We sell camera accessories online under our own brand, and buyers keep asking for a way to aim a small camera from a distance.
We want a battery-powered motorised pan and tilt head for action cameras, for a table or a tripod.

1. Carry a cased camera of 260 g, its centre 55 mm above the mounting face.
2. Pan 230° at about 15°/s and tilt 60° at about 9°/s, each split evenly about the middle, with 0.25 N m steady on each axis.
3. Stop at the ends of travel and when the button is released. The camera must then stay put, without nodding.
4. On a tripod, take a 10 N press on the camera's front button, 60 mm above the mounting face, without damage.
5. Buyers will turn it by hand whatever the leaflet says. It should survive that, as every stripped drive is a return.
6. Not tip over on a table at full tilt, in any direction.
7. Fit 1/4-20 UNC tripods and cameras, and three-prong action camera mounts with an M5 screw.
8. Stay within 110 × 110 mm and 120 mm high when level, and 400 g, without the camera.
9. Move for at least four hours on a charge. Charge at 5 V through Mini-USB, and give 5 V, 0.5 A from a USB-A socket, with both plugs in at once.
10. Obey our existing four-button 433 MHz handset.
11. Show the pan direction to about 10°.
12. Work outdoors in dry weather, with no outside cables to snag, and survive a 1 m drop in its parcel.
13. We expect 20,000 a year. This is a cheap product, so cost matters a great deal.
14. The maker assembles consumer electronics, has its own moulding and board lines, and buys from the usual local trades: pressings, castings, extrusions, turned and milled parts, springs, rubber, wire and packaging.

## Design

## What the camera does to the head

Three load cases size the mechanism. The mounting face will lie 25.7 mm above the tilt axis.

- **Leaning camera.** The arm is 25.7 + 55 = 80.7 mm. At 30° the moment is 0.26 × 9.81 × 0.0807 × sin 30° = 0.10 N m.
- **Button press.** 10 N × 85.7 mm = 0.86 N m, over eight times as much. This sizes the tilt gearing.
- **Tipping.** At 30° the camera's weight acts 40 mm off centre. The feet stand 36 and 40 mm from the centre lines. Over the nearer pair the camera tips with 2.55 N × 4.4 mm = 11 N mm, and the head resists with 2.75 N × 36 mm = 99 N mm.

## A stack with both motors in the turntable

A base of 86 × 94 × 29 mm holds the cell, board and sockets. An 84 mm drum turns on it and carries a housing with the tilt drive. A U-shaped platform straddles that housing. Both motors ride on the turntable, so only four wires cross the pan joint and none cross the tilt joint.

| Choice | Alternative | Why it loses |
|---|---|---|
| Pan motor on the drum, its pinion walking round a fixed gear | Motor upright in the base, driving the centre | With its tags the motor is 27 mm long and the base has 25 mm inside; it also takes the harness's place |
| Worm for tilt | 6:1 spur pair | Without a clutch, the press sends 0.86 / 6 = 0.14 N m back into a small gearbox good for about 0.1 |
| Tapered trunnion ends, drawn tight by screws | Through shaft with flats | 0.05 mm of play at 4 mm radius becomes 1 mm at the camera |
| Limit switches | Encoders | The handset asks for movement, not positions |

## Pan: a hollow post and a wide ring

The base has a 17 mm hollow post for the harness. An acetal bush centres the drum on it, and an acetal ring of 66 mm mean diameter carries weight and overturning. A wave washer presses the drum down with 19 N. The resulting drag, about 0.1 N m, also keeps gear backlash from showing.

A 15 rpm gear motor drives 15 teeth round 90, which gives 2.5 rpm, or 15°/s. Its current limit allows 0.09 N m, so the joint gets 0.09 × 6 = 0.54, or about 0.4 N m after mesh loss and drag.

The tooth force is then 0.09 / 0.00375 = 24 N. A steady under the deck bears the pinion's outer end, 8.8 mm from the motor's face, with the teeth at 5.55 mm. With the 20° pressure angle, that leaves the motor's bush 24 / cos 20° × 3.25 / 8.8 = 9.4 N, of an estimated 10 N allowed, which the motor's maker has to confirm.

## Tilt: locked by the worm, quiet by friction

A 100 rpm motor drives 15:29 spur gears, then a single-start worm on a 35-tooth pitch: 100 × 15/29 / 35 = 1.48 rpm, or 8.9°/s. The worm's lead angle is atan(0.8 / 9.6) = 4.8°, low enough to lock in greased acetal.

The limited motor gives 0.033 × 67.7 = 2.2 N m before losses. Worm friction leaves an estimated 0.5 to 0.75, and bearing drag takes 0.12. Even the low end leaves 0.38 N m against the 0.10 that the camera needs.

Locking alone would still let the camera nod through the backlash. So a 25 N wave washer draws one trunnion into a dry 20° cone. Cone and washer drag with about 0.12 N m, just over the camera's 0.10. The same cone removes end play.

The button press puts 0.86 / 0.014 = 61 N on the wheel. If one tooth took it all at its tip, the root would see 6 × 61 × 1.8 / (4.5 × 1.68²) = 52 MPa, close to what acetal stands. The wheel's teeth are therefore 0.2 mm thicker than standard and the brass worm's thread is thinner.

A tilt clutch that held 0.86 N m would have too little room to slip before the teeth fail. But the press only has to do no damage, so a clutch may give way under it. It must carry load and drag, 0.25 + 0.12 = 0.37 N m, which leaves a gap wide enough for a cheap friction part. The wheel has 11 of its 35 teeth and no room for the rest, so after a slip the camera must be turned back by hand to regain its full travel. I left the pan clutch out for cost, though every stripped drive is a return, so it has to go in. It would carry 0.25 + 0.1 = 0.35 N m and must slip below the gearbox's 0.1 × 6 = 0.6.

## Ends of travel

Cam fingers work two lever switches per axis, at ±115° and ±30°. Diodes across the switches let the motor back away. Hard stops follow 5.1° and 4.1° later, before a lever is crushed.

## Pieces at 20,000 a year

This volume pays for moulds and progressive dies.

| Pieces | Material | Process | What it asks of the shape |
|---|---|---|---|
| Base, bottom plate, drum, housing, platform, discs, thumbwheel | ABS | Injection moulding | Mostly 2 mm walls, draft, slides only for side openings |
| Gears, wheel, cam, pan bush, collars, thrust ring, retainer, steady | Acetal | Injection moulding | Cored hubs, crush ribs in place of tight bores |
| Pinions | PA6-GF30 | Injection moulding | Seat on the motor shaft's flat |
| Trunnions | Zinc | Die casting, plated | Tapered ends that need no machining |
| Yoke, tilt bracket | DC01 steel | Stamping, zinc plated | Threads in drawn collars |
| Worm; its shaft | Brass; stainless 303 | Turning; turning, grinding and milling | Plain bar work |
| Tripod socket | Brass | Turning | Knurled, moulded into the plate |
| Camera screw | C10C steel | Cold heading, thread rolling | Hexagon head as a key |
| Pad | Rubber | Compression moulding | Shallow grooves |
| Cell tape | Foam | Die cutting | Flat outline |
| Boards | FR4 | Etching, soldering | Two identical switch circuits |

The steel yoke carries the press from the platform to the trunnions. If one leg took it all, the stress would be 860 / (1.2 × 14² / 6) = 22 MPa. DC01 yields at 140 or more.

Motors, switches, cell, sockets, wave washers, sintered bushes, screws and the three-prong adapter are bought.

## Power, sockets and wires

A 1,500 mAh lithium polymer cell runs one motor at a time, at no more than 0.24 A. The USB sockets sit on opposite faces of the board with their axes 8.35 mm apart. Plugs 8 and 8.5 mm thick need 8.25. The harness climbs through the post and wedges in a fork on the drum, so its twist stays off the turntable's terminals. An aerial wire about 150 mm long, a little under a quarter wave, runs round the inside of the base.

## Building and opening it

1. Fit gear and thrust ring to the base, then the finished drum, washer and retainer.
2. Build the tilt drive on its bracket. Press the collars into the housing, lay in wheel and cam, slide in the drive and screw the housing to the drum.
3. Push in the trunnions and draw them tight.
4. Lower the platform until the yoke's pegs rest on the trunnions; screw it on and add the discs.
5. Fit board and switch, then close the base.

Four screws in the bottom plate give access to cell and board. The tilt drive needs the platform off first.

## Verdict on each need

The model doesn't yet have the changes called for below: it still has the slower motors with their present current limit, and lacks both clutches and the pan stops to go with them.

- **Payload and 0.25 N m:** met by calculation on both axes, with about 0.4 N m for pan and 0.38 for tilt; worm friction to be tested.
- **Travel:** met, 230° and 60°.
- **Speed:** missed under load. 15 and 8.9°/s are no-load speeds. Both motors need a faster winding before release, chosen by measuring the speed at 0.25 N m, and a higher current limit to keep their torque.
- **Stops at the ends and on release:** met at the ends, by switches in each motor's own line. Stopping on release isn't shown: the controller isn't drawn, and has to cut the motor when the signal ends.
- **Stays put without nodding:** to be tested; the margin is 0.12 against 0.10 N m, before the platform's own weight, and rests on dry friction. That weight has to be added, and a stronger wave washer chosen if the drag falls short.
- **10 N press:** to be tested with the tilt clutch, which has to slip before the wheel's teeth fail. Above about 3 N at the camera the thrust ring starts to unload, so the picture will move.
- **Turning by hand:** missed. Neither axis has a clutch and forcing can strip teeth. The base has a recess for a warning label, but each axis needs a slipping clutch before release, with pan stops that cannot slip along and let the harness wind up; a hard press may then tilt the camera.
- **Tipping:** met, 99 against 11 N mm.
- **Threads and mount:** met, with the adapter.
- **Size:** met without the adapter, about 99 × 96 × 106 mm over the switch, the screw and the full pan sweep. With it the height is 101.2 + 25.6 = 127 mm, over the 120. The client must say whether it counts; if so, 7 mm has to come off.
- **Mass:** met. The budget is 297 g with adapter. The pieces add up to an estimated 326 g, so the head runs over my budget but under 400 g.
- **Four hours:** to be checked with the faster motors, which with the electronics may draw 1.5 / 4 = 0.375 A. The present ones give 1.5 / 0.24 = 6.2 h for the motor alone, with the USB output unused.
- **Charging and USB output:** not shown. The sockets are rated for 1 and 1.5 A, but the charger and booster are still to be designed. Both plugs in at once is to be tested, as the thickest ones leave only 0.1 mm; if they touch, the USB-A socket needs a taller stand-off.
- **Handset:** to be tested. The main board is to carry the receiver, whose parts are not drawn and must suit the handset's code.
- **Pan scale:** met, 36 marks at 10°.
- **Dry outdoor use, no outside cables:** met for the cables, which all run inside. There are no seals, so rain is excluded. The cell's temperature in full sun has to be measured.
- **Parcel drop:** to be tested, once the packaging is designed.
- **Cost:** not costed; quotes are needed before moulds are ordered.

design.py (build123d, millimetres) builds the pieces and their assembly, and ends with product, the parts list, where each made piece names the folder of its shop programs. Its other words: bodies: what moves as one, the first standing still; joins: how the copies of a body hold; joints: a tree, each at 0 in the pose drawn; couples: gears, screws, belts and cables; followers: pushed along until they touch; cables: drawn only; order: each copy with the way it comes from, and how far; show: about six seconds of the product at work; yearly: how many are made in a year; spec: the ratings, loads, sizes and flows of such a product; drives: what moves each axis; tools: tool points with their payload. Part 1 of 3:

FILE: design.py
from math import acos, asin, cos, degrees, pi, radians, sin, sqrt, tan

from build123d import *


# ---- Pose and travel
PAN = -29
PAN_TRAVEL, TILT_TRAVEL = 115, 30  # to each side, where a limit switch opens

# ---- Common to the mouldings
WALL, DRAFT, FINE_DRAFT = 2, 1, 0.5
RIB, ROOT_R, LEAD_IN, SLIP = 1.2, 0.5, 0.3, 0.1
RUNNING, WIDE_RUNNING, PRESS = 0.2, 0.5, 0.04  # on the diameter; the wide one is for rings over 60 across
BUSH_PLAY, BUSH_FLAT = 0.15, 0.4  # a moulded bush's bore over its journal, and the flat that keys it in its seat
CRUSH_RIBS, CRUSH_H, CRUSH_SPAN = 8, 0.2, 12  # on a bush's outside
BOSS_D, PILOT_D, CLOSE_D, CLEAR_D, HEAD_SEAT_D, SCREW_GRIP = 4.4, 1.6, 2.1, 2.3, 4.3, 4  # for 2 mm screws

# ---- Base
FOOT_D, FOOT_H = 11, 1.5
BASE_W, BASE_D, BASE_H, BASE_R, BASE_EDGE = 86, 94, 29, 7, 1.5
SEAM_W, SEAM_DEEP, SEAM_END = 1.8, 0.9, 5.5
SEAM_Y, SEAM_APEX, SEAM_BOW_X = 38.5, 44, 37
LABEL, LABEL_R, LABEL_DEEP, LABEL_Z = (68, 19.5), 0.5, 0.15, 14.3  # the recess in the front
VENT_D, VENT_PITCH, VENT_COUNT, VENT_Z = 2, (6.4, 5), (5, 3), 14  # on the control face, at the rear
INDEX_H, INDEX_Z = 3, 24.5
ROCKER_X, ROCKER_Z, ROCKER_CUT = 22.5, 15.8, (8.5, 13.5)  # KCD11 cut-out
ROCKER_PIVOT_Z, ROCKER_TILT, ROCKER_DEPTH, ROCKER_TABS, ROCKER_TAB_L = 0.75, 11, 10.5, (0, 5), 6
USB_X, USB_GAP = -27, 0.3
PLATE_T, PLATE_RIM, PLATE_KEY_W = 2, 1.3, 12
PLATE_SCREW_X, PLATE_SCREW_YS, PLATE_BOSS_D, PLATE_PILOT_D, PLATE_CLEAR_D = 35.5, (-26, 22), 5.4, 2.1, 2.9
TOWER_D, TOWER_H, TOWER_FLOOR = 8, 12.5, 1.5
CRADLE_H, CRADLE_L, CRADLE_GAP = 4, 20, 0.7
QUARTER_INCH, QUARTER_PITCH = 6.35, 1.27  # 1/4-20 UNC, ISO 1222
SOCKET_D, SOCKET_L, SOCKET_FLANGE_D, SOCKET_FLANGE_T = 10, 13.5, 12, 2.5
SOCKET_THREAD, SOCKET_DRILL_D, SOCKET_DRILLED = 7.5, 5.1, 10.5
CELL_L, CELL_W, CELL_T, CELL_END, CELL_XY = 51.5, 34, 8, 4.5, (-3, -25.5)  # size 803450
TAPE_L, TAPE_W, TAPE_T = 40, 26, 1
MOTOR_WIRE, POWER_WIRE, CELL_WIRE = 0.9, 1.2, 1.4  # 28, 26 and 24 AWG
AERIAL_X, AERIAL_Y, AERIAL_PEG_D, AERIAL_PEG_H = 30, -40, 1.4, 2.5

# ---- Main board, parts side down; places are in the base's x and y
BOARD_T, BOARD_Z = 1.6, 18.9
BOARD_OUTLINE = [(15, 9), (15, 44.5), (-35, 44.5), (-37, 42.5), (-37, 29), (-32, 29), (-32, 9)]
BOARD_SCREWS = [(-28, 13), (11.5, 20), (-14.5, 40)]
USB_A, USB_A_MOUTH, USB_MINI, USB_SHEET = (13.1, 14, 5.7), (14.4, 7), (7.7, 9.2, 4), 0.3  # USB 2.0 A receptacle with its flared lips, and Mini-B
USB_MOUTH_Y, USB_A_LIFT = 46.1, 1.9  # on its stand-off the A socket's axis lies 8.35 from the other's; USB 2.0 plugs, 8 and 8.5 thick, need 8.25
PH, ZH = (2, 4.5, 6, 0.5, 1.2, 8), (1.5, 3.5, 4.5, 0.4, 1, 5.5)  # JST: pitch, width, height, wall, floor, height with the plug in
CELL_HEADER, SWITCH_HEADER, MOTOR_HEADER = (10, 12.5), (10, 27), (-15, 12.5)
AERIAL_PAD, BOARD_CORNER, BOARD_HOLE_D = (13, 41), 1, 2.2
USB_A_LEG_D, USB_A_LEG_BACK = 2.3, 10.3  # holes for the A socket's shell, behind its mouth

# ---- Gears
MODULE, WORM_MODULE, PRESSURE_ANGLE, SHIFT = 0.5, 0.8, 20, 0.3
FINE_BACKLASH, WHEEL_BACKLASH, MOULDED_BACKLASH = 0.04, 0.06, 0.08
TOOTH_SHARE = 0.2  # the acetal wheel's teeth are thicker by this, and the brass worm's thread thinner
PINION_TEETH, PAN_TEETH, SPUR_TEETH, WHEEL_TEETH, SECTOR_TEETH = 15, 90, 29, 35, 11  # the worm wheel has only a sector of its teeth
PINION_Z, PINION_HUB_D, PINION_HUB_L, PINION_W, PINION_PLAY = 1.8, 5, 1.9, 3.7, 0.04  # it starts PINION_Z from the motor's face
PAN_CENTRES = MODULE * (PINION_TEETH + PAN_TEETH) / 2
SPUR_CENTRES = MODULE * (PINION_TEETH + SPUR_TEETH) / 2

# ---- N20 gear motor and lever microswitch
MOTOR_W, MOTOR_H, MOTOR_GEARS, MOTOR_CAN, MOTOR_TAG_X, MOTOR_TAG = 12, 10, 9, 15, 4, (0.4, 1.8, 3)
MOTOR_SHAFT_D, MOTOR_FLAT, MOTOR_SHAFT_L, MOTOR_BOSS_D, MOTOR_BOSS_H = 3, 2.5, 10, 4, 0.8
MOTOR_SCREW_PITCH, MOTOR_SEAT_T, MOTOR_CLEAR_D = 9, 1.6, 1.8
CAPACITOR_D, CAPACITOR_L, CAPACITOR_WIRE, CAPACITOR_Z = 2.4, 3.8, 0.5, -26.4
SWITCH_L, SWITCH_H, SWITCH_T, SWITCH_FOOT = 12.8, 6.5, 5.8, 1.5
SWITCH_HOLE_D, SWITCH_HOLE_PITCH, SWITCH_PIN_PITCH, SWITCH_PIN, SWITCH_PIN_Y = 2, 6.5, 5.08, (0.9, 0.4), -3
LEVER_HINGE, LEVER_L, LEVER_W, LEVER_T, LEVER_PIN_D, PLUNGER_X = (-5.4, 5.3), 12.5, 3.2, 0.3, 0.7, -1.5
LEVER_LIFT, LEVER_OPERATE, LEVER_TRAVEL = 16, 9, 16.5  # its slope at rest, and its turn to where it switches and to where it bottoms

# ---- Limit switches: a cam's nose meets the lever square, and has 1.3 mm more to go from the switching point to the hard stop
NOSE_R, PAN_FINGER_W, LIMIT_BOARD_T = 2, 3, 1.2
TILT_FINGER_W = 1.6  # it stays clear of the switch's hinge at the hard stop, and springs if the lever bottoms
PAN_NOSE_R, PAN_HINGE_R, TILT_NOSE_R, TILT_HINGE_R = 14.5, 25, 19, 8  # from the cam's axis to its nose's centre, and to the lever's hinge
PAN_OVERRUN, TILT_OVERRUN = (abs(degrees(asin(hinge / nose * sin(radians(LEVER_LIFT - LEVER_OPERATE)))) - LEVER_LIFT + LEVER_OPERATE)
                             for nose, hinge in ((PAN_NOSE_R, PAN_HINGE_R), (TILT_NOSE_R, TILT_HINGE_R)))
PAN_STOP, TILT_STOP = PAN_TRAVEL + PAN_OVERRUN, TILT_TRAVEL + TILT_OVERRUN
PAN_BOARD_R, PAN_BOARD_SPAN, PAN_BOARD_SCREW_R, PAN_BOARD_SCREW_ANGLE, PAN_SWITCH_ANGLE = (12.8, 32.5), 104, 28.5, 45, 42
PAN_BOARD_BOSS_H, PIN_WINDOW_R, PIN_WINDOW_SPAN = 3, (16, 29), 48
TILT_BOARD_OUTLINE = [(15.5, 1), (18.5, -5.2), (23.5, -5.2), (23.5, -26), (13, -26), (13, -18), (-21.5, -18), (-21.5, -5.2), (-18.5, -5.2), (-15.5, 1)]
TILT_BOARD_NOTCH, TILT_BOARD_SCREWS = 11.4, [(-4.5, -11), (4.5, -11)]
FEED_HEADERS, LEAD_HEADERS = ((0, -26.5), (20.5, -22)), ((0, -21.3), (20.5, -15.8))  # on the pan's board, and on the back of the tilt's

# ---- Pan joint
POST_D, POST_H, POST_SCREW_R, POST_PILOT_L, HARNESS_SLOT = 17, 14.3, 5.5, 9, (11, 6, 1.5)
POST_GATE_R, POST_GATE_D = 7.2, 1.7
POST_TOP_D = POST_D - 2 * POST_H * tan(radians(FINE_DRAFT))
PAN_GEAR_H, PAN_GEAR_HUB_H, PAN_GEAR_RIM_D, PAN_GEAR_SCREW_R, PAN_GEAR_BOSS_H = 7, 5, 40, 14, 5
PEG_D, PEG_ANGLE = 2.5, 60
STOP_R, STOP_SPAN, STOP_H = (13.5, 16.5), 16, 8
THRUST_D, THRUST_W, THRUST_T, THRUST_SUNK = 66, 4, 1.5, 0.5
BUSH_D, BUSH_L, BUSH_FLANGE_D, BUSH_FLANGE_T, BUSH_SEAT = 20.4, 5.5, 24, 1, 3
PAN_WASHER, PAN_SHIM = (17.2, 24, 0.25, 1.2), (17, 24)  # bore, outside, sheet and height; 1.72 high when free, so it presses with 19 N
RETAINER_D, RETAINER_H, RETAINER_RECESS = 24, 3, 0.6
FORK_ANGLE, FORK_R, FORK_SIZE, FORK_SLOT_Z = 170, 19.5, (2.4, 4.6, 12), 7.5
PAN_MOTOR_ANGLE, PAN_LOBE_ANGLE = 135, 55
STEADY_R, STEADY_ARC, STEADY_SPAN, STEADY_T, STEADY_LEG_R, STEADY_MOUTH = (23.3, 30.3), 58, 46, 2.4, 27.5, 3.2

# ---- Drum
DRUM_D, DRUM_H, DRUM_GAP = 84, 14, 1
TICKS, TICK_W, TICK_DEEP, TICK_SHORT, TICK_LONG = 36, 0.7, 0.4, 6.5, 8.3
DECK_Z, KEY_ANGLE, KEY_W = 8, 45, 1.6
DECK_TOP = DECK_Z + WALL

# ---- Tilt housing, from the lid's underside
LID_T, LID_EDGE, LID_SCREW_R, LID_HEAD_SINK = 2, 0.8, 36, 0.5
HOUSING_W, HOUSING_D, HOUSING_EDGE, SHOULDER_Z, SHOULDER_R = 56.5, 59.5, 1.5, 27.5, 2
TILT_Z, CROWN, CROWN_R = 30, 12.2, 22
SIDE_SCREW_Y, SIDE_SCREW_DROP = 22.5, 10.5
COLLAR_D, COLLAR_SEAT_X, COLLAR_T = 18.4, 27.5, 3.8
TRUNNION_D = 14
LIP_H, COLLAR_SPIGOT_D, COLLAR_BOSS_X = 1.2, 13.6, 23.5
TRUNNION_X, CONE_D, CONE_ANGLE, JOURNAL_D, JOURNAL_END_X = 31.5, 12.5, 20, 10, 24.2  # its shoulder, the cone at the collar's face, the journal
TANG_D, TANG_AF, TANG_END_X, TANG_DRAFT, TANG_FLOOR, HUB_SCREW_BORE = 8.6, 6.4, 17.7, 1.5, 2.5, 4.1  # its two-flatted end
TRUNNION_SCREW_R, TRUNNION_PILOT_L = 4.5, 5.5
LID_GATE_R, LID_GATE_D = 38, 2.4
END_PLAY = 0.4  # the left collar lies deeper by this; the wave washer draws the right trunnion into its cone
STOP_RIB_XS, STOP_RIB_W, STOP_RIB_Z = (4.5, 9), 6, 5.8
SADDLE_X, SADDLE_DROP = 19.6, 2
BRACKET_SEAT_X, BRACKET_SEAT_Y, SIDE_SEAT_X = 25.5, 17, 27.7

# ---- Tilt drive
WORM_X, WORM_PITCH_D, WORM_THREAD_L, WORM_HUB_D, WORM_NOSE_D, WORM_FLOAT = 15.5, 9.6, 11, 7, 6, 0.03  # the lead angle is 4.8 degrees
WHEEL_R = WORM_MODULE * WHEEL_TEETH / 2
WORM_CENTRES, TILT_MOTOR_X = WHEEL_R + WORM_PITCH_D / 2, WORM_X - SPUR_CENTRES
WORM_LEAD, WORM_TIP_D, WORM_ROOT_D = pi * WORM_MODULE, WORM_PITCH_D + 2 * WORM_MODULE, WORM_PITCH_D - 2.5 * WORM_MODULE
WORM_ROOT_W = WORM_LEAD / 2 + FINE_BACKLASH + TOOTH_SHARE - 2.5 * WORM_MODULE * tan(radians(PRESSURE_ANGLE))
EAR_Y = (-15.5, 13.5)  # the inner faces of the bracket's two cheeks
BRACKET_T, BRACKET_BEND_R, BRACKET_WEB_X, BRACKET_END_Y, BRACKET_CORNER = 1.6, 1, -4, 26.5, 1
BRACKET_TOP, BRACKET_MID, BRACKET_LOW = -7.5, -18, -26  # below the tilt axis
CHEEK_XS, MOTOR_NOTCH = (-1, 1.5, 20, 22.5), (10.2, -11, -12.4)  # where a cheek deepens and rises again; the corner of the motor's way in
THREAD_COLLAR_H = 0.8  # drawn round the M2 threads in sheet
SHIM_T, WORM_SHIM, WASHER_SHIM = 0.5, (3, 6), (12, 18)  # DIN 988; the worm's is picked, before its shaft goes in, to leave WORM_FLOAT
BEARING_D, BEARING_L, BEARING_FLANGE_D, BEARING_FLANGE_T = 6, 4, 9, 1.5
WORM_ENDS = (EAR_Y[0] + BEARING_FLANGE_T + WORM_FLOAT / 2, EAR_Y[1] - BEARING_FLANGE_T - SHIM_T - WORM_FLOAT / 2)
WORM_SHAFT_D, WORM_SHAFT_ENDS, SET_FLAT_L, SET_SCREW_Y, SET_SCREW_L = 2.98, (-18.5, 23.5), 4, -10.5, 3
SPUR_W, SPUR_FLANGE_D, SPUR_FLANGE_T, SPUR_HUB_D, SPUR_HUB_L, SPUR_RIM_D = 4, 15.6, 0.8, 6, 5.2, 10.4
SPUR_Y = EAR_Y[1] + PINION_Z + PINION_HUB_L + PINION_W + RUNNING + SPUR_FLANGE_T
SPUR_CLIP_GROOVE_D, SPUR_CLIP_D, SPUR_CLIP_T, SPUR_CLIP_Y = 1.9, 4.5, 0.5, SPUR_Y + SLIP  # DIN 6799 size 1.9
WHEEL_W, WHEEL_RIM_R, WHEEL_WEB_T, WHEEL_RING_D, WHEEL_HUB_D, WHEEL_HUB_X = 4.5, 10.8, 2.4, 14, 10.4, 3
WHEEL_STOP_L, WHEEL_STOP_T = 7.5, 2.4
SLEEVE_D, SLEEVE_BORE, DOG_D, DOG_FLAT, DOG_L, CAM_END_X = 11.8, 4.5, 8, 0.7, 4, -22.5
FINGER_X, FINGER_T = -7.5, 3
TILT_WASHER = (12.2, 18, 0.2, 0.8)  # 1.38 high when free, so it presses with 25 N
WASHER_X = COLLAR_BOSS_X - SHIM_T - TILT_WASHER[3]

# ---- Platform, from the tilt axis
PLATFORM_W, PLATFORM_D, PLATFORM_TOP, PLATFORM_EDGE, APRON_H = 79.4, 56.5, 24.5, 1.5, 5.8
LEG_DROP, LEG_END_D, LEG_R, LEG_T = 21.5, 37.5, 4, 2.3
LEG_RIB_X, LEG_RIB_T, GUSSET = 35.5, 3.4, 8
DISC_D, DISC_T, DISC_EDGE, DISC_SCREW_R, DISC_SEAT_D, DISC_SEAT_H = 34, 3.2, 0.8, 12, 30, 0.7
DISC_SINK_D, DISC_SINK, DISC_HEAD_SINK = 7.5, 2, 0.8
DISC_PILOT_D, DISC_PILOT_L, DISC_BOSS_D, DISC_CORE_D, CLIP_ROOM_D = 13.2, 0.9, 4.8, (14.5, 19.5), 11
YOKE_W, YOKE_T, YOKE_DROP, YOKE_CORNER = 14, 1.2, 20.5, 1
YOKE_PEG_D, YOKE_PEG_H, YOKE_PEG_ANGLE = 2, 0.7, 30
PAD_W, PAD_D, PAD_T, PAD_R, PAD_HOLE_D = 60.5, 41, 1.2, 1, 7
PAD_GROOVES, PAD_PITCH, PAD_GROOVE_W, PAD_GROOVE_DEEP = 39, 1.5, 0.7, 0.3
THUMB_D, THUMB_Z, THUMB_H, SCALLOPS, SCALLOP_R, SCALLOP_DEEP = 42, 14.7, 5.5, 16, 3, 1
THUMB_HUB_D, THUMB_RIM, THUMB_FLOOR = 14, 2.6, 1.5
SCREW_PROUD, SCREW_HEAD_AF, SCREW_HEAD_H, SCREW_THREAD_L, SCREW_NECK_L = 4.5, 9, 3, 5, 0.8
CLIP_GROOVE_D, CLIP_D, CLIP_T, CLIP_LIFT = 4, 9, 0.7, 0.3  # DIN 6799 size 4
SCREW_BLANK_D = QUARTER_INCH - 0.65 * QUARTER_PITCH

# ---- Payload, from the top of the pad; bought units
ADAPTER_D, ADAPTER_RIM, ADAPTER_DOME, ADAPTER_TAPPED, ADAPTER_BLEND = 31.5, 2, 4, 6, 3
PRONG_R, PRONG_SPAN, PRONG_PITCH, PRONG_SLOT, PRONG_ROOT, PIVOT_Z, PIVOT_D = 7.3, 14.2, 5.8, 3.2, 8.5, 18.3, 5  # action camera mount, M5
NUT_BOSS_D, NUT_BOSS_L, NUT_AF, NUT_H, NUT_DOME_D, NUT_L = 11.6, 2.8, 8, 2.8, 6.4, 8.2
GRIP_D, GRIP_L, KNOB_D, KNOB_L, BOLT_L = (8, 11), 17, 20, 9.5, 18.5
CAMERA, CAMERA_R, CAMERA_Z, FACE_T = (58.6, 25, 40.8), 2.5, 52.8, 1
CASE, CASE_R, CASE_WALL, DOOR_T = (68.5, 31, 50), 8, 2.5, 5
LENS_XZ, LENS_D, LENS_H = (14, 5), (23, 20, 16, 4.5), 6.5
PORT_W, PORT_R, PORT_H, BEZEL_T, BEZEL_D, BEZEL_SCREW = 38.5, 7, 6, 2.5, (26, 29.5), (8.2, 17.2)
BEZEL_RING_D, BEZEL_RING_H, CASE_RIB_W, CASE_RIB_PITCH = 36.5, 1, 1.5, (23.5, 14.5)
BUTTON_D, BUTTON_H, BUTTON_HEAD_T, BUTTON_STEM_D, BUTTON_BOSS_D, BUTTON_BOSS_H = 7, 2.7, 1.6, 3, 10.8, 4.8
BUTTON_WELL, BUTTON_COILS, BUTTON_WIRE = 3.2, 4, 0.7
FRONT_BUTTON, TOP_BUTTON, SIDE_BUTTONS = (-16.7, 6.4), (-16.7, -3), (5.8, -6)
LATCH_X, LATCH_Y, LATCH_H, LATCH_STEP, LATCH_LEVER_X = (-26, 28), (-9, 17), 6.5, (-10, 6), (-3, 22.3)
LATCH_GAP, LATCH_PIN_D, LATCH_SLOT, LATCH_SLOT_Y, LATCH_SLOT_PITCH = 1.5, 2, (7, 6, 2), -1, 17
HINGE_D, HINGE_L, HINGE_Y, HINGE_DROP, HINGE_PIN_D, KNUCKLE_L = 4.4, 55, 13, 5.5, 2.4, 13.5

# ---- Heights above the floor
Z_BASE_TOP = FOOT_H + BASE_H
Z_DRUM = Z_BASE_TOP + DRUM_GAP
Z_DECK = Z_DRUM + DECK_TOP
Z_LID = Z_DRUM + DRUM_H
Z_TILT = Z_LID + TILT_Z
Z_PAD = Z_TILT + PLATFORM_TOP + PAD_T
YOKE_TOP = PLATFORM_TOP - WALL
YOKE_X = PLATFORM_W / 2 - LEG_T + YOKE_TOP * tan(radians(FINE_DRAFT)) - YOKE_T  # its inner faces, at the axis
LEG_END_X = PLATFORM_W / 2 - LEG_T + (YOKE_TOP + LEG_DROP) * tan(radians(FINE_DRAFT))  # the legs' inner faces, at their ends
DISC_X = PLATFORM_W / 2 + DISC_SEAT_H
TRUNNION_L = YOKE_X - TRUNNION_SCREW_R * tan(radians(FINE_DRAFT)) - TRUNNION_X

UP = (Align.CENTER, Align.CENTER, Align.MIN)
DOWN = (Align.CENTER, Align.CENTER, Align.MAX)
CUT = Mode.SUBTRACT


# ---------------------------------------------------------------- shared features
def slope(height, angle=DRAFT):
    return height * tan(radians(angle))


def polar(radius, angle):
    return radius * cos(radians(angle)), radius * sin(radians(angle))


def taper(d, h, mode=Mode.ADD, draft=FINE_DRAFT):
    """A drafted boss or cored hole, d across at its start, running up by h (down if h is negative)."""
    Cone(d / 2, d / 2 - slope(abs(h), draft), abs(h), rotation=(180 * (h < 0), 0, 0), align=UP, mode=mode)


def ring(bore, outside, h, mode=Mode.ADD, z=0, radius=ROOT_R):
    """A drafted ring wall or groove that stands on z, or hangs from it if h is negative; its far corners are rounded."""
    lean = slope(abs(h))
    with BuildSketch(Plane.XZ) as outline:
        Polygon((bore / 2, z), (outside / 2, z), (outside / 2 - lean, z + h), (bore / 2 + lean, z + h), align=None)
        fillet(vertices().group_by(Axis.Y)[-1 if h > 0 else 0], radius)
    revolve(outline.sketch, mode=mode)


def section(*corners, plane=Plane.XZ):
    with BuildSketch(plane) as outline:
        Polygon(*corners, align=None)
    return outline.sketch


def sector(radii, span, angle, z):
    with BuildSketch(Plane.XY.offset(z)) as outline:
        Circle(radii[1])
        Circle(radii[0], mode=CUT)
        Polygon((0, 0), *[polar(2 * radii[1], angle + side * span / 2) for side in (-1, 0, 1)], align=None, mode=Mode.INTERSECT)
    return outline.sketch


def hexagon(across_flats, z=0):
    with BuildSketch(Plane.XY.offset(z)) as outline:
        RegularPolygon(across_flats / 2, 6, major_radius=False)
    return outline.sketch


def d_section(d, flat, z=0):
    """A round with a flat of that depth toward +y."""
    with BuildSketch(Plane.XY.offset(z)) as outline:
        Circle(d / 2)
        split(bisect_by=Plane.XZ.offset(flat - d / 2))
    return outline.sketch


def d_bore(play):
    """Seat for a 3 mm shaft with its flat."""
    return d_section(MOTOR_SHAFT_D + play, MOTOR_SHAFT_D - MOTOR_FLAT)


def tang(z, x, tight=0):
    """The section of a trunnion's two-flatted end, x from the middle of the tilt axis; its socket's is smaller by tight."""
    less = 2 * slope(JOURNAL_END_X - x, TANG_DRAFT) + tight
    with BuildSketch(Plane.XY.offset(z)) as outline:
        Circle((TANG_D - less) / 2)
        Rectangle(JOURNAL_D, TANG_AF - less, mode=Mode.INTERSECT)
    return outline.sketch


def gear_outline(teeth, shift, backlash, z=0, module=MODULE):
    """Involute spur teeth, the first of them on +x."""
    pitch_r, pressure = module * teeth / 2, radians(PRESSURE_ANGLE)
    base_r, tip_r, root_r = pitch_r * cos(pressure), pitch_r + module * (1 + shift), pitch_r - module * (1.25 - shift)
    thick = module * (pi / 2 + 2 * shift * tan(pressure)) - backlash

    def half(r):
        roll = acos(min(base_r / r, 1))
        return degrees(thick / (2 * pitch_r) + tan(pressure) - pressure - tan(roll) + roll)

    flank = (root_r, (root_r + 2 * tip_r) / 3 - module / 4, tip_r)
    with BuildSketch(Plane.XY.offset(z)) as outline:
        with BuildLine():
            for k in range(teeth):
                at, step = 360 * k / teeth, 360 / teeth
                ThreePointArc(*[polar(r, at - half(r)) for r in flank])
                ThreePointArc(polar(tip_r, at - half(tip_r)), polar(tip_r, at), polar(tip_r, at + half(tip_r)))
                ThreePointArc(*[polar(r, at + half(r)) for r in flank[::-1]])
                ThreePointArc(polar(root_r, at + half(root_r)), polar(root_r, at + step / 2), polar(root_r, at + step - half(root_r)))
        make_face()
    return outline.sketch


def finger(nose_r, width, angle, z=0):
    """A cam's radial finger, its shank narrower than its round nose."""
    with BuildSketch(Plane.XY.offset(z).rotated((0, 0, angle))) as outline:
        Rectangle(nose_r, width, align=(Align.MIN, Align.CENTER))
        with Locations((nose_r, 0)):
            Circle(NOSE_R)
    return outline.sketch


def turned_over(side):
    return Pos(0, 0, SWITCH_T / 2) * Rot(0, 90 + 90 * side, 0) * Pos(0, 0, -SWITCH_T / 2)


def switch_place(nose_r, hinge_r, angle, side):
    """On a limit board, about the cam's axis. At the hard stop the nose stands `angle` to that side of -y, and has laid the lever flat along its radius."""
    nose = Pos(LEVER_HINGE[0] + abs(hinge_r - nose_r), LEVER_HINGE[1] + LEVER_T / 2 + NOSE_R, 0)
    return Rot(0, 0, side * angle) * Pos(0, -nose_r, LIMIT_BOARD_T) * turned_over(side) * Rot(0, 0, 90 if hinge_r > nose_r else -90) * nose.inverse()


PAN_SWITCHES = [switch_place(PAN_NOSE_R, PAN_HINGE_R, PAN_SWITCH_ANGLE, side) for side in (-1, 1)]
TILT_SWITCHES = [switch_place(TILT_NOSE_R, TILT_HINGE_R, TILT_STOP, side) for side in (-1, 1)]


# ---------------------------------------------------------------- base
def base_block(inset=0):
    with BuildPart() as block:
        with BuildSketch():
            RectangleRounded(BASE_W - 2 * inset, BASE_D - 2 * inset, BASE_R - inset)
        extrude(amount=BASE_H - inset, taper=FINE_DRAFT)
        fillet(block.edges().group_by(Axis.Z)[-1], max(BASE_EDGE - inset, WALL / 4))
    return block.part


def seam_band():
    """The groove that marks off the control face: round the drum across the top, and down both sides."""
    lean = slope(BASE_H - SEAM_END)
    with BuildPart() as band:
        with BuildSketch(Plane.XY.offset(BASE_H)):
            with BuildLine():
                for y in (-SEAM_W / 2, SEAM_W / 2):
                    ThreePointArc((-SEAM_BOW_X, SEAM_Y + y), (0, SEAM_APEX + y), (SEAM_BOW_X, SEAM_Y + y))
                for x in (-SEAM_BOW_X, SEAM_BOW_X):
                    Line((x, SEAM_Y - SEAM_W / 2), (x, SEAM_Y + SEAM_W / 2))
            make_face()
        extrude(amount=WALL, dir=(0, 0, -1))
        for side in (-1, 1):
            extrude(section((SEAM_Y - SEAM_W / 2, BASE_H), (SEAM_Y - SEAM_W / 2 + lean / 2, SEAM_END), (SEAM_Y + SEAM_W / 2 - lean / 2, SEAM_END), (SEAM_Y + SEAM_W / 2, BASE_H),
                            plane=Plane.YZ.offset(side * SEAM_BOW_X)), amount=side * BASE_R)
        add(base_block(SEAM_DEEP), mode=CUT)
    return band.part


USB_A_Z = BOARD_Z - USB_A_LIFT - USB_A[2] / 2
USB_MINI_Z = BOARD_Z + BOARD_T + USB_MINI[2] / 2
PLATE_SCREWS = [(side * PLATE_SCREW_X, y) for side in (-1, 1) for y in PLATE_SCREW_YS]
PAN_GEAR_SCREWS = [polar(PAN_GEAR_SCREW_R, 120 * k) for k in range(3)]
POST_SCREWS = [polar(POST_SCREW_R, PAN_LOBE_ANGLE + side) for side in (-90, 90)]
POST_GATE = polar(POST_GATE_R, PAN_LOBE_ANGLE)
REAR_FACE = Plane((0, BASE_D / 2, 0), (-1, 0, 0), (0, cos(radians(FINE_DRAFT)), sin(radians(FINE_DRAFT))))
FRONT_FACE = Plane(Rot(0, 0, 180) * REAR_FACE.location)


def control_openings():
    with BuildSketch(Plane.XZ.offset(-BASE_D / 2)) as openings:
        with Locations((0, VENT_Z)):
            with GridLocations(*VENT_PITCH, *VENT_COUNT):
                Circle(VENT_D / 2)
        with Locations((ROCKER_X, ROCKER_Z)):
            Rectangle(*ROCKER_CUT)
        for (width, height), z in ((USB_A_MOUTH, USB_A_Z), (USB_MINI[::2], USB_MINI_Z)):
            with Locations((USB_X, z)):
                RectangleRounded(width + 2 * USB_GAP, height + 2 * USB_GAP, USB_GAP * 2)
    return openings.sketch


def make_base_shell():
    ceiling = BASE_H - WALL
    with BuildPart() as shell:
        add(base_block())
        add(base_block(WALL), mode=CUT)
        add(seam_band(), mode=CUT)
        with BuildSketch():  # rebate for the bottom plate
            RectangleRounded(BASE_W - 2 * PLATE_RIM, BASE_D - 2 * PLATE_RIM, BASE_R - PLATE_RIM)
            with Locations((0, -BASE_D / 2)):  # a key lets the plate in one way round only
                Rectangle(PLATE_KEY_W, 2 * WALL + RUNNING, mode=CUT)
        extrude(amount=PLATE_T, taper=DRAFT, mode=CUT)
        with BuildSketch(FRONT_FACE):  # recess for the warning label
            with Locations((0, LABEL_Z)):
                RectangleRounded(*LABEL, LABEL_R)
        extrude(amount=-LABEL_DEEP, mode=CUT)
        with BuildSketch(REAR_FACE):  # index that the scale is read against
            with Locations((0, INDEX_Z)):
                Rectangle(TICK_W, INDEX_H)
        extrude(amount=-TICK_DEEP, mode=CUT)
        extrude(control_openings(), amount=1.5 * WALL, mode=CUT)
        with Locations((0, 0, BASE_H)):  # hollow pan post
            taper(POST_D, POST_H)
        chamfer(shell.edges().group_by(Axis.Z)[-1], LEAD_IN)
        with Locations((0, 0, ceiling)):
            taper(POST_D - 2 * WALL, POST_H + WALL, CUT)
        with Locations(*[(x, y, BASE_H + POST_H) for x, y in POST_SCREWS]):
            taper(BOSS_D, -POST_PILOT_L - RIB, draft=DRAFT)
            taper(PILOT_D, -POST_PILOT_L, CUT)
        ring(THRUST_D - THRUST_W - WIDE_RUNNING, THRUST_D + THRUST_W + WIDE_RUNNING, -THRUST_SUNK, CUT, BASE_H, LEAD_IN)
        with Locations((*polar(PAN_GEAR_SCREW_R, PEG_ANGLE), BASE_H)):  # clocks the pan gear
            taper(PEG_D, WALL, draft=DRAFT)
        with Locations(*[(x, y, ceiling) for x, y in PAN_GEAR_SCREWS]):
            taper(BOSS_D, -PAN_GEAR_BOSS_H)
        with Locations(*[(x, y, BASE_H) for x, y in PAN_GEAR_SCREWS]):
            taper(PILOT_D, -PAN_GEAR_BOSS_H - WALL, CUT)
        for places, d, pilot, end in ((PLATE_SCREWS, PLATE_BOSS_D, PLATE_PILOT_D, TOWER_H), (BOARD_SCREWS, BOSS_D, PILOT_D, BOARD_Z + BOARD_T)):
            with Locations(*[(x, y, end) for x, y in places]):
                taper(d, ceiling - end, draft=-FINE_DRAFT)
                taper(pilot, ceiling - end, CUT)
        with BuildSketch(Plane.XY.offset(TOWER_H + WALL)):  # ribs tie the long bosses to the walls
            with Locations(*[(side * (PLATE_SCREW_X + BASE_W / 2) / 2, y) for side in (-1, 1) for y in PLATE_SCREW_YS]):
                Rectangle(BASE_W / 2 - PLATE_SCREW_X - 2 * WALL, RIB)
        extrude(amount=ceiling - TOWER_H - WALL, taper=-FINE_DRAFT)
        with Locations(Location((AERIAL_X, 0, ceiling)), *[Location((x, AERIAL_Y, ceiling), 90) for x in (0, WALL - AERIAL_X)]):  # the aerial wedges between pegs
            with GridLocations(AERIAL_PEG_D + MOTOR_WIRE, 0, 2, 1):
                taper(AERIAL_PEG_D, -AERIAL_PEG_H)
    return shell.part


def make_bottom_plate():  # moulded round the knurled tripod socket
    inset, socket_h = PLATE_RIM + 1.5 * SLIP, SOCKET_L - SOCKET_FLANGE_T
    with BuildPart() as plate:
        with BuildSketch():
            RectangleRounded(BASE_W - 2 * inset, BASE_D - 2 * inset, BASE_R - inset)
            with Locations((0, -BASE_D / 2)):  # notch for the shell's key
                Rectangle(PLATE_KEY_W + WIDE_RUNNING, 2 * (WALL + RUNNING), mode=CUT)
        extrude(amount=PLATE_T, taper=DRAFT)
        with BuildSketch(Plane.XY.offset(PLATE_T)):  # ribs under the tripod's load, and the cell's cradle
            Rectangle(2 * PLATE_SCREW_X, RIB)
            Rectangle(RIB, PLATE_SCREW_X, align=(Align.CENTER, Align.MIN))
            with Locations(CELL_XY):
                with GridLocations(CELL_L + 2 * CRADLE_GAP + RIB, 0, 2, 1):
                    Rectangle(RIB, CRADLE_L)
        extrude(amount=CRADLE_H - WALL, taper=DRAFT)
        taper(SOCKET_D + 2 * WALL, socket_h, draft=DRAFT)
        Cylinder(SOCKET_D / 2, socket_h, align=UP, mode=CUT)
        with Locations(*PLATE_SCREWS):
            taper(TOWER_D, TOWER_H)
            taper(TOWER_D - 2 * RIB, TOWER_H - TOWER_FLOOR, CUT)
            Cylinder(PLATE_CLEAR_D / 2, TOWER_H, align=UP, mode=CUT)
    return plate.part


def make_tripod_socket():  # 1/4-20 UNC, blind
    neck, point = SOCKET_L - SOCKET_FLANGE_T, slope(SOCKET_DRILL_D / 2, 31)
    with BuildPart() as socket:
        revolve(section((0, SOCKET_L), (0, SOCKET_DRILLED + point), (SOCKET_DRILL_D / 2, SOCKET_DRILLED), (SOCKET_DRILL_D / 2, SOCKET_THREAD),
                        (QUARTER_INCH / 2, SOCKET_THREAD), (QUARTER_INCH / 2, 0), (SOCKET_D / 2, 0), (SOCKET_D / 2, neck),
                        (SOCKET_FLANGE_D / 2, neck), (SOCKET_FLANGE_D / 2, SOCKET_L)))
        chamfer(socket.edges().group_by(Axis.Z)[0].sort_by(SortBy.RADIUS)[0], LEAD_IN)
    return socket.part


def make_main_board():  # its parts side is +z
    with BuildPart() as board:
        with BuildSketch():
            Polygon(*[(-x, y) for x, y in BOARD_OUTLINE], align=None)
            fillet(vertices(), BOARD_CORNER)
            with Locations(*[(-x, y) for x, y in BOARD_SCREWS]):
                Circle(BOARD_HOLE_D / 2, mode=CUT)
            with Locations((-USB_X, USB_MOUTH_Y - USB_A_LEG_BACK)):
                with GridLocations(USB_A[0], 0, 2, 1):
                    Circle(USB_A_LEG_D / 2, mode=CUT)
        extrude(amount=BOARD_T, dir=(0, 0, 1))
    return board.part


def make_cell_tape():
    with BuildPart() as tape:
        with BuildSketch():
            RectangleRounded(TAPE_L, TAPE_W, WALL)
        extrude(amount=TAPE_T)
    return tape.part


# ---------------------------------------------------------------- pan joint
def make_pan_gear():  # stands still on the base
    stop_angle = PAN_STOP + STOP_SPAN
    with BuildPart() as gear:
        extrude(gear_outline(PAN_TEETH, -SHIFT, MOULDED_BACKLASH), amount=PAN_GEAR_H)
        ring(POST_D + 2 * WALL, PAN_GEAR_RIM_D, WALL - PAN_GEAR_H, CUT, PAN_GEAR_H)
        with Locations((0, 0, PAN_GEAR_HUB_H)):
            Cylinder(STOP_R[0], PAN_GEAR_H, align=UP, mode=CUT)
            taper(POST_D + 2 * SLIP, -PAN_GEAR_HUB_H, CUT)
        chamfer(gear.faces().sort_by(Axis.Z)[0].inner_wires()[0].edges(), LEAD_IN)
        for side in (-1, 1):
            extrude(sector(STOP_R, STOP_SPAN, PAN_LOBE_ANGLE + side * stop_angle, WALL), amount=STOP_H - WALL, taper=FINE_DRAFT)
        with Locations(*PAN_GEAR_SCREWS):
            Cylinder(CLEAR_D / 2, WALL, align=UP, mode=CUT)
        with Locations(polar(PAN_GEAR_SCREW_R, PEG_ANGLE)):
            Cylinder((PEG_D + SLIP) / 2, WALL, align=UP, mode=CUT)
    return gear.part


def make_thrust_ring():
    with BuildPart() as washer:
        Cylinder((THRUST_D + THRUST_W) / 2, THRUST_T, align=UP)
        Cylinder((THRUST_D - THRUST_W) / 2, THRUST_T, align=UP, mode=CUT)
        chamfer(washer.edges().filter_by(GeomType.CIRCLE).group_by(Axis.Z)[0], LEAD_IN)
    return washer.part


def flanged_bush(bore, outside, length, flange_d, flange_t, draft=0):
    """The flange stands on z = 0 and the body hangs below it; with draft the bore widens away from the flange."""
    with BuildPart() as bush:
        Cylinder(flange_d / 2, flange_t, align=UP)
        Cylinder(outside / 2, length, align=DOWN)
        revolve(section((0, flange_t), (0, -length), (bore / 2 + slope(length + flange_t, draft), -length), (bore / 2, flange_t)), mode=CUT)
        rims = bush.edges().filter_by(GeomType.CIRCLE).group_by(Axis.Z)
        chamfer(rims[0] + rims[-1], LEAD_IN)
    return bush.part


def ribbed_bush(bore, seat_d, length, flange_d, flange_t, draft):
    """Pressed into its seat on ribs that crush, and keyed there by its flat."""
    root, crest = seat_d / 2 - 2 * CRUSH_H, seat_d / 2 + PRESS
    with BuildPart() as rib:
        revolve(section((root, 0), (crest, 0), (crest, 3 * LEAD_IN - BUSH_SEAT), (root, LEAD_IN - BUSH_SEAT)), revolution_arc=CRUSH_SPAN)
    with BuildPart() as bush:
        add(flanged_bush(bore, seat_d - 2 * CRUSH_H, length, flange_d, flange_t, draft))
        with PolarLocations(0, CRUSH_RIBS, (360 / CRUSH_RIBS - CRUSH_SPAN) / 2):
            add(rib.part)
        with Locations((0, seat_d / 2 - CRUSH_H - BUSH_FLAT, 0)):
            Box(seat_d, WALL, length, align=(Align.CENTER, Align.MIN, Align.MAX), mode=CUT)
    return bush.part


def make_pan_bush():
    post_d = POST_D - 2 * slope(Z_DECK + BUSH_FLANGE_T - Z_BASE_TOP, FINE_DRAFT)
    return ribbed_bush(post_d + BUSH_PLAY, BUSH_D, BUSH_L, BUSH_FLANGE_D, BUSH_FLANGE_T, FINE_DRAFT)


def make_pan_retainer():  # holds the drum down by a wave washer, and carries the cam for the pan switches
    half = 180 - PAN_SWITCH_ANGLE - PAN_STOP
    with BuildPart() as retainer:
        Cylinder(RETAINER_D / 2, RETAINER_H, align=UP)
        for side in (-1, 1):
            extrude(finger(PAN_NOSE_R, PAN_FINGER_W, PAN_LOBE_ANGLE + side * half), amount=RETAINER_H)
        extrude(sector((POST_D / 2, PAN_NOSE_R), 2 * half, PAN_LOBE_ANGLE, 0), amount=RETAINER_H)
        Cylinder((POST_TOP_D + SLIP) / 2, RETAINER_RECESS, align=UP, mode=CUT)
        with Locations((*POST_GATE, RETAINER_RECESS)):  # clears the gate's mark on the post
            taper(POST_GATE_D + 2 * RUNNING, LEAD_IN, CUT, DRAFT)
        with Locations((0, 0, RETAINER_H)):
            taper(POST_D, -RETAINER_RECESS, CUT, DRAFT)
        with BuildSketch():  # the harness passes here with its plug
            RectangleRounded(*HARNESS_SLOT, rotation=PAN_LOBE_ANGLE)
        extrude(amount=RETAINER_H, mode=CUT)
        chamfer(retainer.edges(Select.NEW).filter_by(Plane.XY), LEAD_IN)
        with Locations(*POST_SCREWS):
            Cylinder(CLEAR_D / 2, RETAINER_H, align=UP, mode=CUT)
    return retainer.part


PAN_MOTOR_XY = polar(PAN_CENTRES, PAN_MOTOR_ANGLE)
STEADY_SCREWS = [polar(STEADY_LEG_R, PAN_MOTOR_ANGLE + side * STEADY_SPAN / 2) for side in (-1, 1)]
PAN_BOARD_BOSSES = [polar(PAN_BOARD_SCREW_R, PAN_LOBE_ANGLE + 180 + side * PAN_BOARD_SCREW_ANGLE) for side in (-1, 1)]
PAN_BOARD_SCREWS = [polar(PAN_BOARD_SCREW_R, side * PAN_BOARD_SCREW_ANGLE - 90) for side in (-1, 1)]
FORK = Rot(0, 0, FORK_ANGLE) * Pos(FORK_R, 0, 0)
LID_SCREWS = [polar(LID_SCREW_R, 90 * k) for k in range(4)]


def make_drum():
    r, lean = DRUM_D / 2, slope(DRUM_H - LEAD_IN)
    with BuildPart() as drum:
        with BuildSketch(Plane.XZ):
            Polygon((0, DECK_Z), (r - WALL - slope(DECK_Z), DECK_Z), (r - WALL, 0), (r - lean, 0), (r, DRUM_H - LEAD_IN), (r - LEAD_IN, DRUM_H),
                    (r - WALL, DRUM_H), (r - WALL - slope(DRUM_H - DECK_TOP), DECK_TOP), (0, DECK_TOP), align=None)
            fillet([vertices().sort_by_distance((r - WALL, z))[0] for z in (DECK_Z, DECK_TOP)], ROOT_R)
        revolve()
        for k in range(TICKS):
            with BuildSketch(Plane(Rot(0, 0, 360 * k / TICKS) * Pos(r - lean, 0, 0) * Rot(0, DRAFT, 0)).offset(-SLIP)):
                Rectangle(2 * TICK_DEEP, TICK_W + SLIP)
            extrude(amount=SLIP + (TICK_SHORT if k % 3 else TICK_LONG), taper=FINE_DRAFT, mode=CUT)
        ring(THRUST_D - 1.5 * RIB, THRUST_D + 1.5 * RIB, -DECK_Z, z=DECK_Z, radius=RUNNING)  # runs on the thrust ring
        with Locations((0, 0, DECK_Z)):
            taper(BUSH_D + 2 * WALL, WALL - BUSH_L)
            with Locations(*PAN_BOARD_BOSSES):
                taper(BOSS_D, -PAN_BOARD_BOSS_H)
        extrude(sector(PIN_WINDOW_R, PIN_WINDOW_SPAN, PAN_LOBE_ANGLE + 180, DECK_Z), amount=WALL, mode=CUT)  # room for the limit board's pins
        extrude(sector((BUSH_D / 2, STOP_R[1]), STOP_SPAN, PAN_LOBE_ANGLE, DECK_Z), amount=WALL - BUSH_L + LEAD_IN, taper=FINE_DRAFT)
        with Locations((0, 0, DECK_TOP - BUSH_L)):
            taper(BUSH_D + 2 * LEAD_IN, BUSH_L - BUSH_SEAT, CUT, DRAFT)
        extrude(d_section(BUSH_D, BUSH_FLAT + CRUSH_H, DECK_TOP), amount=-BUSH_SEAT, mode=CUT)
        for size, z, draft, mode in ((FORK_SIZE[:2], 0, FINE_DRAFT, Mode.ADD), ((FORK_SIZE[0], 2 * MOTOR_WIRE), FORK_SLOT_Z, -FINE_DRAFT, CUT)):
            with BuildSketch(Plane(FORK).offset(DECK_TOP + z)):  # the harness wedges in this fork, which keeps its twist off the terminals
                Rectangle(*size)
            extrude(amount=FORK_SIZE[2] - z, taper=draft, mode=mode)
        with Locations((0, 0, DECK_TOP)):
            with Locations(*PAN_BOARD_BOSSES):
                taper(PILOT_D, -WALL - PAN_BOARD_BOSS_H, CUT)
            with Locations(*STEADY_SCREWS):
                Cylinder(CLEAR_D / 2, WALL, align=DOWN, mode=CUT)
            with Locations(PAN_MOTOR_XY):
                Box(MOTOR_H + RUNNING, MOTOR_W + RUNNING, WALL - MOTOR_SEAT_T, align=DOWN, mode=CUT)
                Cylinder((MOTOR_BOSS_D + RUNNING) / 2, WALL, align=DOWN, mode=CUT)
                with GridLocations(0, MOTOR_SCREW_PITCH, 1, 2):
                    Cylinder(MOTOR_CLEAR_D / 2, WALL, align=DOWN, mode=CUT)
            with Locations(*LID_SCREWS):
                taper(BOSS_D, DRUM_H - DECK_TOP)
        with BuildSketch(Plane.XY.offset(DRUM_H)):  # clocks the lid
            with Locations(polar(r - WALL, KEY_ANGLE)):
                Rectangle(WALL, KEY_W, rotation=KEY_ANGLE)
        extrude(amount=DECK_TOP - DRUM_H, taper=-DRAFT)
        with Locations(*[(x, y, DRUM_H) for x, y in LID_SCREWS]):
            taper(PILOT_D, DECK_Z - DRUM_H, CUT)
    return drum.part


def make_pinion():  # slides on the motor's flat; the steady keeps the pan's on, and the spur gear's flange the tilt's
    length = MOTOR_SHAFT_L - PINION_Z
    with BuildPart() as pinion:
        Cylinder(PINION_HUB_D / 2, length, align=UP)
        chamfer(pinion.edges().group_by(Axis.Z)[-1], LEAD_IN)
        extrude(gear_outline(PINION_TEETH, SHIFT, FINE_BACKLASH, PINION_HUB_L), amount=PINION_W)
        extrude(d_bore(PINION_PLAY), amount=length, mode=CUT)
        Cone(MOTOR_SHAFT_D / 2 + LEAD_IN, 0, MOTOR_SHAFT_D / 2 + LEAD_IN, align=UP, mode=CUT)
    return pinion.part


STEADY_Z = DECK_Z + MOTOR_SEAT_T - MOTOR_SHAFT_L


def make_pinion_steady():
    height = DECK_Z - STEADY_Z
    with BuildPart() as steady:
        with BuildSketch():
            add(sector(STEADY_R, STEADY_ARC, 0, 0))
            fillet(vertices(), WALL)
            with Locations((PAN_CENTRES, 0)):
                Circle((PINION_HUB_D + SLIP) / 2, mode=CUT)
                Rectangle(PINION_HUB_D, STEADY_MOUTH, align=(Align.MAX, Align.CENTER), mode=CUT)  # open toward the pan gear
        extrude(amount=STEADY_T)
        with PolarLocations(STEADY_LEG_R, 2, -STEADY_SPAN / 2, STEADY_SPAN, endpoint=True):
            taper(BOSS_D + WIDE_RUNNING, height)
            with Locations((0, 0, height)):
                taper(PILOT_D, -height, CUT)
    return steady.part


def make_pan_limit_board():  # about the pan axis
    with BuildPart() as board:
        with BuildSketch():
            add(sector(PAN_BOARD_R, PAN_BOARD_SPAN, -90, 0))
            fillet(vertices(), BOARD_CORNER)
            with Locations(*PAN_BOARD_SCREWS):
                Circle(BOARD_HOLE_D / 2, mode=CUT)
        extrude(amount=LIMIT_BOARD_T)
    return board.part


# ---------------------------------------------------------------- tilt housing
def housing_block(inset=0):
    """The tower on the lid: a box with a flat arched crown, its ends rounded."""
    half_w, half_d, shoulder = HOUSING_W / 2 - inset, HOUSING_D / 2 - inset, SHOULDER_Z - inset
    centre, radius, top = TILT_Z + CROWN - CROWN_R, CROWN_R - inset, TILT_Z + CROWN
    spring, corner = sqrt(radius ** 2 - (shoulder - centre) ** 2), half_d - slope(shoulder)
    with BuildPart() as block:
        with BuildSketch(Plane.YZ):
            with BuildLine():
                Polyline((-spring, shoulder), (-corner, shoulder), (-half_d, 0), (half_d, 0), (corner, shoulder), (spring, shoulder))
                ThreePointArc((spring, shoulder), (0, centre + radius), (-spring, shoulder))
            make_face()
            bends = vertices().group_by(Axis.Y)[1].sort_by(Axis.X)
            fillet([bends[0], bends[-1]], max(SHOULDER_R - inset, WALL / 2))
            fillet(vertices().filter_by(lambda v: abs(abs(v.X) - spring) < 1e-3), WALL / 4 + inset)
        extrude(amount=half_w, both=True)
        extrude(section((-half_w, 0), (half_w, 0), (half_w - slope(top), top), (slope(top) - half_w, top)), amount=half_d, both=True, mode=Mode.INTERSECT)
        ends = block.faces().sort_by(Axis.X)
        fillet([e for f in (ends[0], ends[-1]) for e in f.edges() if e.center().Z > 0.1], max(HOUSING_EDGE - inset, WALL / 4))
    return block.part


COLLAR_SEATS = [Pos(x, 0, 0) * Rot(0, turn, 0) * Rot(0, 0, turn) for x, turn in ((COLLAR_SEAT_X, 90), (END_PLAY - COLLAR_SEAT_X, -90))]
LID_GATE = polar(LID_GATE_R, KEY_ANGLE / 2)

def make_tilt_housing():
    lip_d = DRUM_D - 2 * WALL - WIDE_RUNNING
    with BuildPart() as fittings:
        for side in (-1, 1):
            with BuildSketch(Plane((side * COLLAR_BOSS_X, 0, TILT_Z), (0, side, 0), (side, 0, slope(side < 0)))):  # bosses for the collars; the right one's face is square, for the shim
                Circle(COLLAR_SPIGOT_D / 2 + WALL)
                Trapezoid(COLLAR_SPIGOT_D + 2 * WALL, CROWN, 90 + DRAFT, align=(Align.CENTER, Align.MIN))
            extrude(amount=COLLAR_SEAT_X - COLLAR_BOSS_X)
            for proud, height, draft in ((0, BRACKET_MID - BRACKET_TOP, FINE_DRAFT), (RIB, CROWN, -DRAFT)):  # seats for the bracket, and stops over them
                with BuildSketch(Plane.XY.offset(TILT_Z + BRACKET_TOP)):
                    with Locations((BRACKET_SEAT_X - proud, side * (BRACKET_SEAT_Y + HOUSING_D / 2) / 2)):
                        Rectangle(2 * WALL, HOUSING_D / 2 - BRACKET_SEAT_Y, align=(Align.MIN, Align.CENTER))
                extrude(amount=height, taper=draft)
        with BuildSketch(Plane.XY.offset(TILT_Z + STOP_RIB_Z)):  # the tilt's hard stop
            with Locations(*[(x, 0) for x in STOP_RIB_XS]):
                Rectangle(RIB, STOP_RIB_W)
        extrude(amount=CROWN, taper=-FINE_DRAFT)
        for x, d in ((SADDLE_X, WHEEL_RING_D), (-SADDLE_X, SLEEVE_D)):  # saddles keep wheel and cam in line until the trunnions are in
            with BuildSketch(Plane.XY.offset(TILT_Z - SADDLE_DROP)):
                with Locations((x, 0)):
                    Rectangle(RIB, d + 2 * WALL)
            extrude(amount=CROWN + SADDLE_DROP, taper=-FINE_DRAFT)
            with BuildSketch(Plane((x, 0, TILT_Z), (0, 1, 0), (1, 0, 0))):
                Circle(d / 2 + RUNNING)
                Trapezoid(d + 2 * (RUNNING + slope(SADDLE_DROP, 20)), SADDLE_DROP, 70, align=(Align.CENTER, Align.MAX))
            extrude(amount=RIB, both=True, mode=CUT)
        add(housing_block(WALL / 2), mode=Mode.INTERSECT)
    with BuildPart() as housing:
        Cylinder(DRUM_D / 2, LID_T, align=UP)
        fillet(housing.edges().group_by(Axis.Z)[-1], LID_EDGE)
        add(housing_block())
        fillet(housing.edges().filter_by(lambda e: abs(e.center().Z - LID_T) < 1e-3 and e.length < DRUM_D), ROOT_R / 2)
        add(housing_block(WALL), mode=CUT)
        add(fittings.part)
        ring(lip_d - 2 * RIB, lip_d, -LIP_H)
        with Locations(LID_GATE):  # pad for the mould's gate
            taper(LID_GATE_D, -LIP_H, draft=DRAFT)
        with Locations(Rot(0, 0, KEY_ANGLE) * Pos(lip_d / 2, 0, 0)):
            Box(2 * WALL, KEY_W + RUNNING, LIP_H, align=DOWN, mode=CUT)
        with Locations(*LID_SCREWS):
            Cylinder(CLEAR_D / 2, LID_T, align=UP, mode=CUT)
            with Locations((0, 0, LID_T)):
                Cylinder(HEAD_SEAT_D / 2, LID_HEAD_SINK, align=DOWN, mode=CUT)
        for seat in COLLAR_SEATS:
            with Locations(Pos(0, 0, TILT_Z) * seat):
                Cylinder((COLLAR_D + RUNNING) / 2, WALL, align=UP, mode=CUT)
            extrude(Pos(0, 0, TILT_Z) * seat * d_section(COLLAR_SPIGOT_D, BUSH_FLAT + CRUSH_H), amount=COLLAR_BOSS_X - COLLAR_SEAT_X - SLIP, mode=CUT)
        for side in (-1, 1):
            with Locations(Pos(SIDE_SEAT_X, side * SIDE_SCREW_Y, TILT_Z - SIDE_SCREW_DROP) * Rot(0, 90, 0)):
                Cylinder(HEAD_SEAT_D / 2, WALL, align=UP, mode=CUT)
                Cylinder(CLOSE_D / 2, SIDE_SEAT_X - BRACKET_SEAT_X + SLIP, align=DOWN, mode=CUT)
    return housing.part


def make_collar():  # its cone centres the trunnion without play; it runs dry, and its drag outdoes the camera's moment
    with BuildPart() as collar:
        add(ribbed_bush(JOURNAL_D + BUSH_PLAY, COLLAR_SPIGOT_D, BUSH_SEAT, COLLAR_D, COLLAR_T, 0))
        with Locations((0, 0, COLLAR_T)):
            taper(CONE_D, -COLLAR_T, CUT, CONE_ANGLE)
        ring(COLLAR_SPIGOT_D + RUNNING * 2, COLLAR_D - 2 * RIB, COLLAR_T - 1.5 * RIB, CUT, radius=LEAD_IN)
    return collar.part


def make_trunnion():  # z = 0 at its shoulder, which stands clear of the collar
    journal_end, end = JOURNAL_END_X - TRUNNION_X, TANG_END_X - TRUNNION_X
    cone_d = CONE_D + 2 * slope(TRUNNION_X - COLLAR_SEAT_X - COLLAR_T, CONE_ANGLE)
    cone_l = (cone_d - JOURNAL_D) / 2 / slope(1, CONE_ANGLE)
    with BuildPart() as trunnion:
        taper(TRUNNION_D, TRUNNION_L, draft=DRAFT)
        taper(cone_d, -cone_l, draft=CONE_ANGLE)
        with Locations((0, 0, -cone_l)):
            taper(JOURNAL_D, journal_end + cone_l, draft=1.2 * FINE_DRAFT)
        rims = trunnion.edges().filter_by(GeomType.CIRCLE).group_by(Axis.Z)
        chamfer(rims[0] + rims[-1], LEAD_IN)
        loft([tang(journal_end, JOURNAL_END_X), tang(end, TANG_END_X)])  # a screw draws this tight into the worm wheel or the cam
        chamfer(trunnion.edges().group_by(Axis.Z)[0], LEAD_IN)
        with Locations((0, 0, end + TANG_FLOOR)):
            taper(HUB_SCREW_BORE, TRUNNION_L - end - TANG_FLOOR, CUT, -TANG_DRAFT)
            taper(CLEAR_D + RUNNING, -TANG_FLOOR, CUT, TANG_DRAFT)
        with Locations((0, 0, TRUNNION_L)):  # for the screws that clamp the yoke
            with GridLocations(2 * TRUNNION_SCREW_R, 0, 2, 1):
                taper(PILOT_D + RUNNING, -TRUNNION_PILOT_L, CUT, DRAFT)
    return trunnion.part


# ---------------------------------------------------------------- tilt drive
def tang_socket(mouth_x, floor_z, way):
    """Cuts the tapered socket for a trunnion's end, which opens toward way (1 or -1) from its floor, and the hole for its screw."""
    mouth_z = floor_z + way * (mouth_x - TANG_END_X)
    loft([tang(floor_z, TANG_END_X, 2 * PRESS), tang(mouth_z - way * LEAD_IN, mouth_x - LEAD_IN, 2 * PRESS), tang(mouth_z, mouth_x, -LEAD_IN)], ruled=True, mode=CUT)
    with Locations((0, 0, floor_z)):
        taper(PILOT_D, -way * SCREW_GRIP, CUT)


def make_worm_wheel():  # a right-hand helical sector; z = 0 in the middle of the teeth, the middle one of which meets the worm
    hub_end, floor, mouth_x = WHEEL_HUB_X - WORM_X, TANG_END_X - WORM_X, JOURNAL_END_X - RUNNING
    span, twist = 360 * SECTOR_TEETH / WHEEL_TEETH, degrees(WHEEL_W * WORM_MODULE / WORM_PITCH_D / WHEEL_R)
    with BuildSketch() as rim:
        add(gear_outline(WHEEL_TEETH, 0, WHEEL_BACKLASH - TOOTH_SHARE, module=WORM_MODULE))
        add(sector((WHEEL_RIM_R, 2 * WHEEL_R), span, 0, 0), mode=Mode.INTERSECT)
    with BuildPart() as wheel:
        loft([Location((0, 0, side * WHEEL_W / 2), side * twist / 2) * rim.sketch for side in (-1, 1)], ruled=True)
        extrude(sector((DOG_D / 2, WHEEL_RIM_R + RIB), span - 2 * twist, 0, 0), amount=WHEEL_WEB_T / 2, both=True)
        taper(WHEEL_HUB_D, hub_end)
        taper(WHEEL_RING_D, WASHER_X - SHIM_T - WORM_X)  # seat and pilot for the wave washer
        taper(SLEEVE_D + SLIP, mouth_x - WORM_X)
        with BuildSketch():  # hard stops: they come flat against the ribs in the housing's crown
            for side in (-1, 1):
                with Locations(Rot(0, 0, -side * TILT_STOP) * Pos(0, side * (STOP_RIB_W + WHEEL_STOP_T) / 2, 0)):
                    Rectangle(WHEEL_STOP_L, WHEEL_STOP_T, align=(Align.MAX, Align.CENTER))
        extrude(amount=hub_end, taper=FINE_DRAFT)
        tang_socket(mouth_x, floor, 1)
        extrude(d_section(DOG_D - 2 * PRESS, DOG_FLAT, hub_end), amount=floor - SCREW_GRIP - hub_end, taper=FINE_DRAFT, mode=CUT)
    return wheel.part
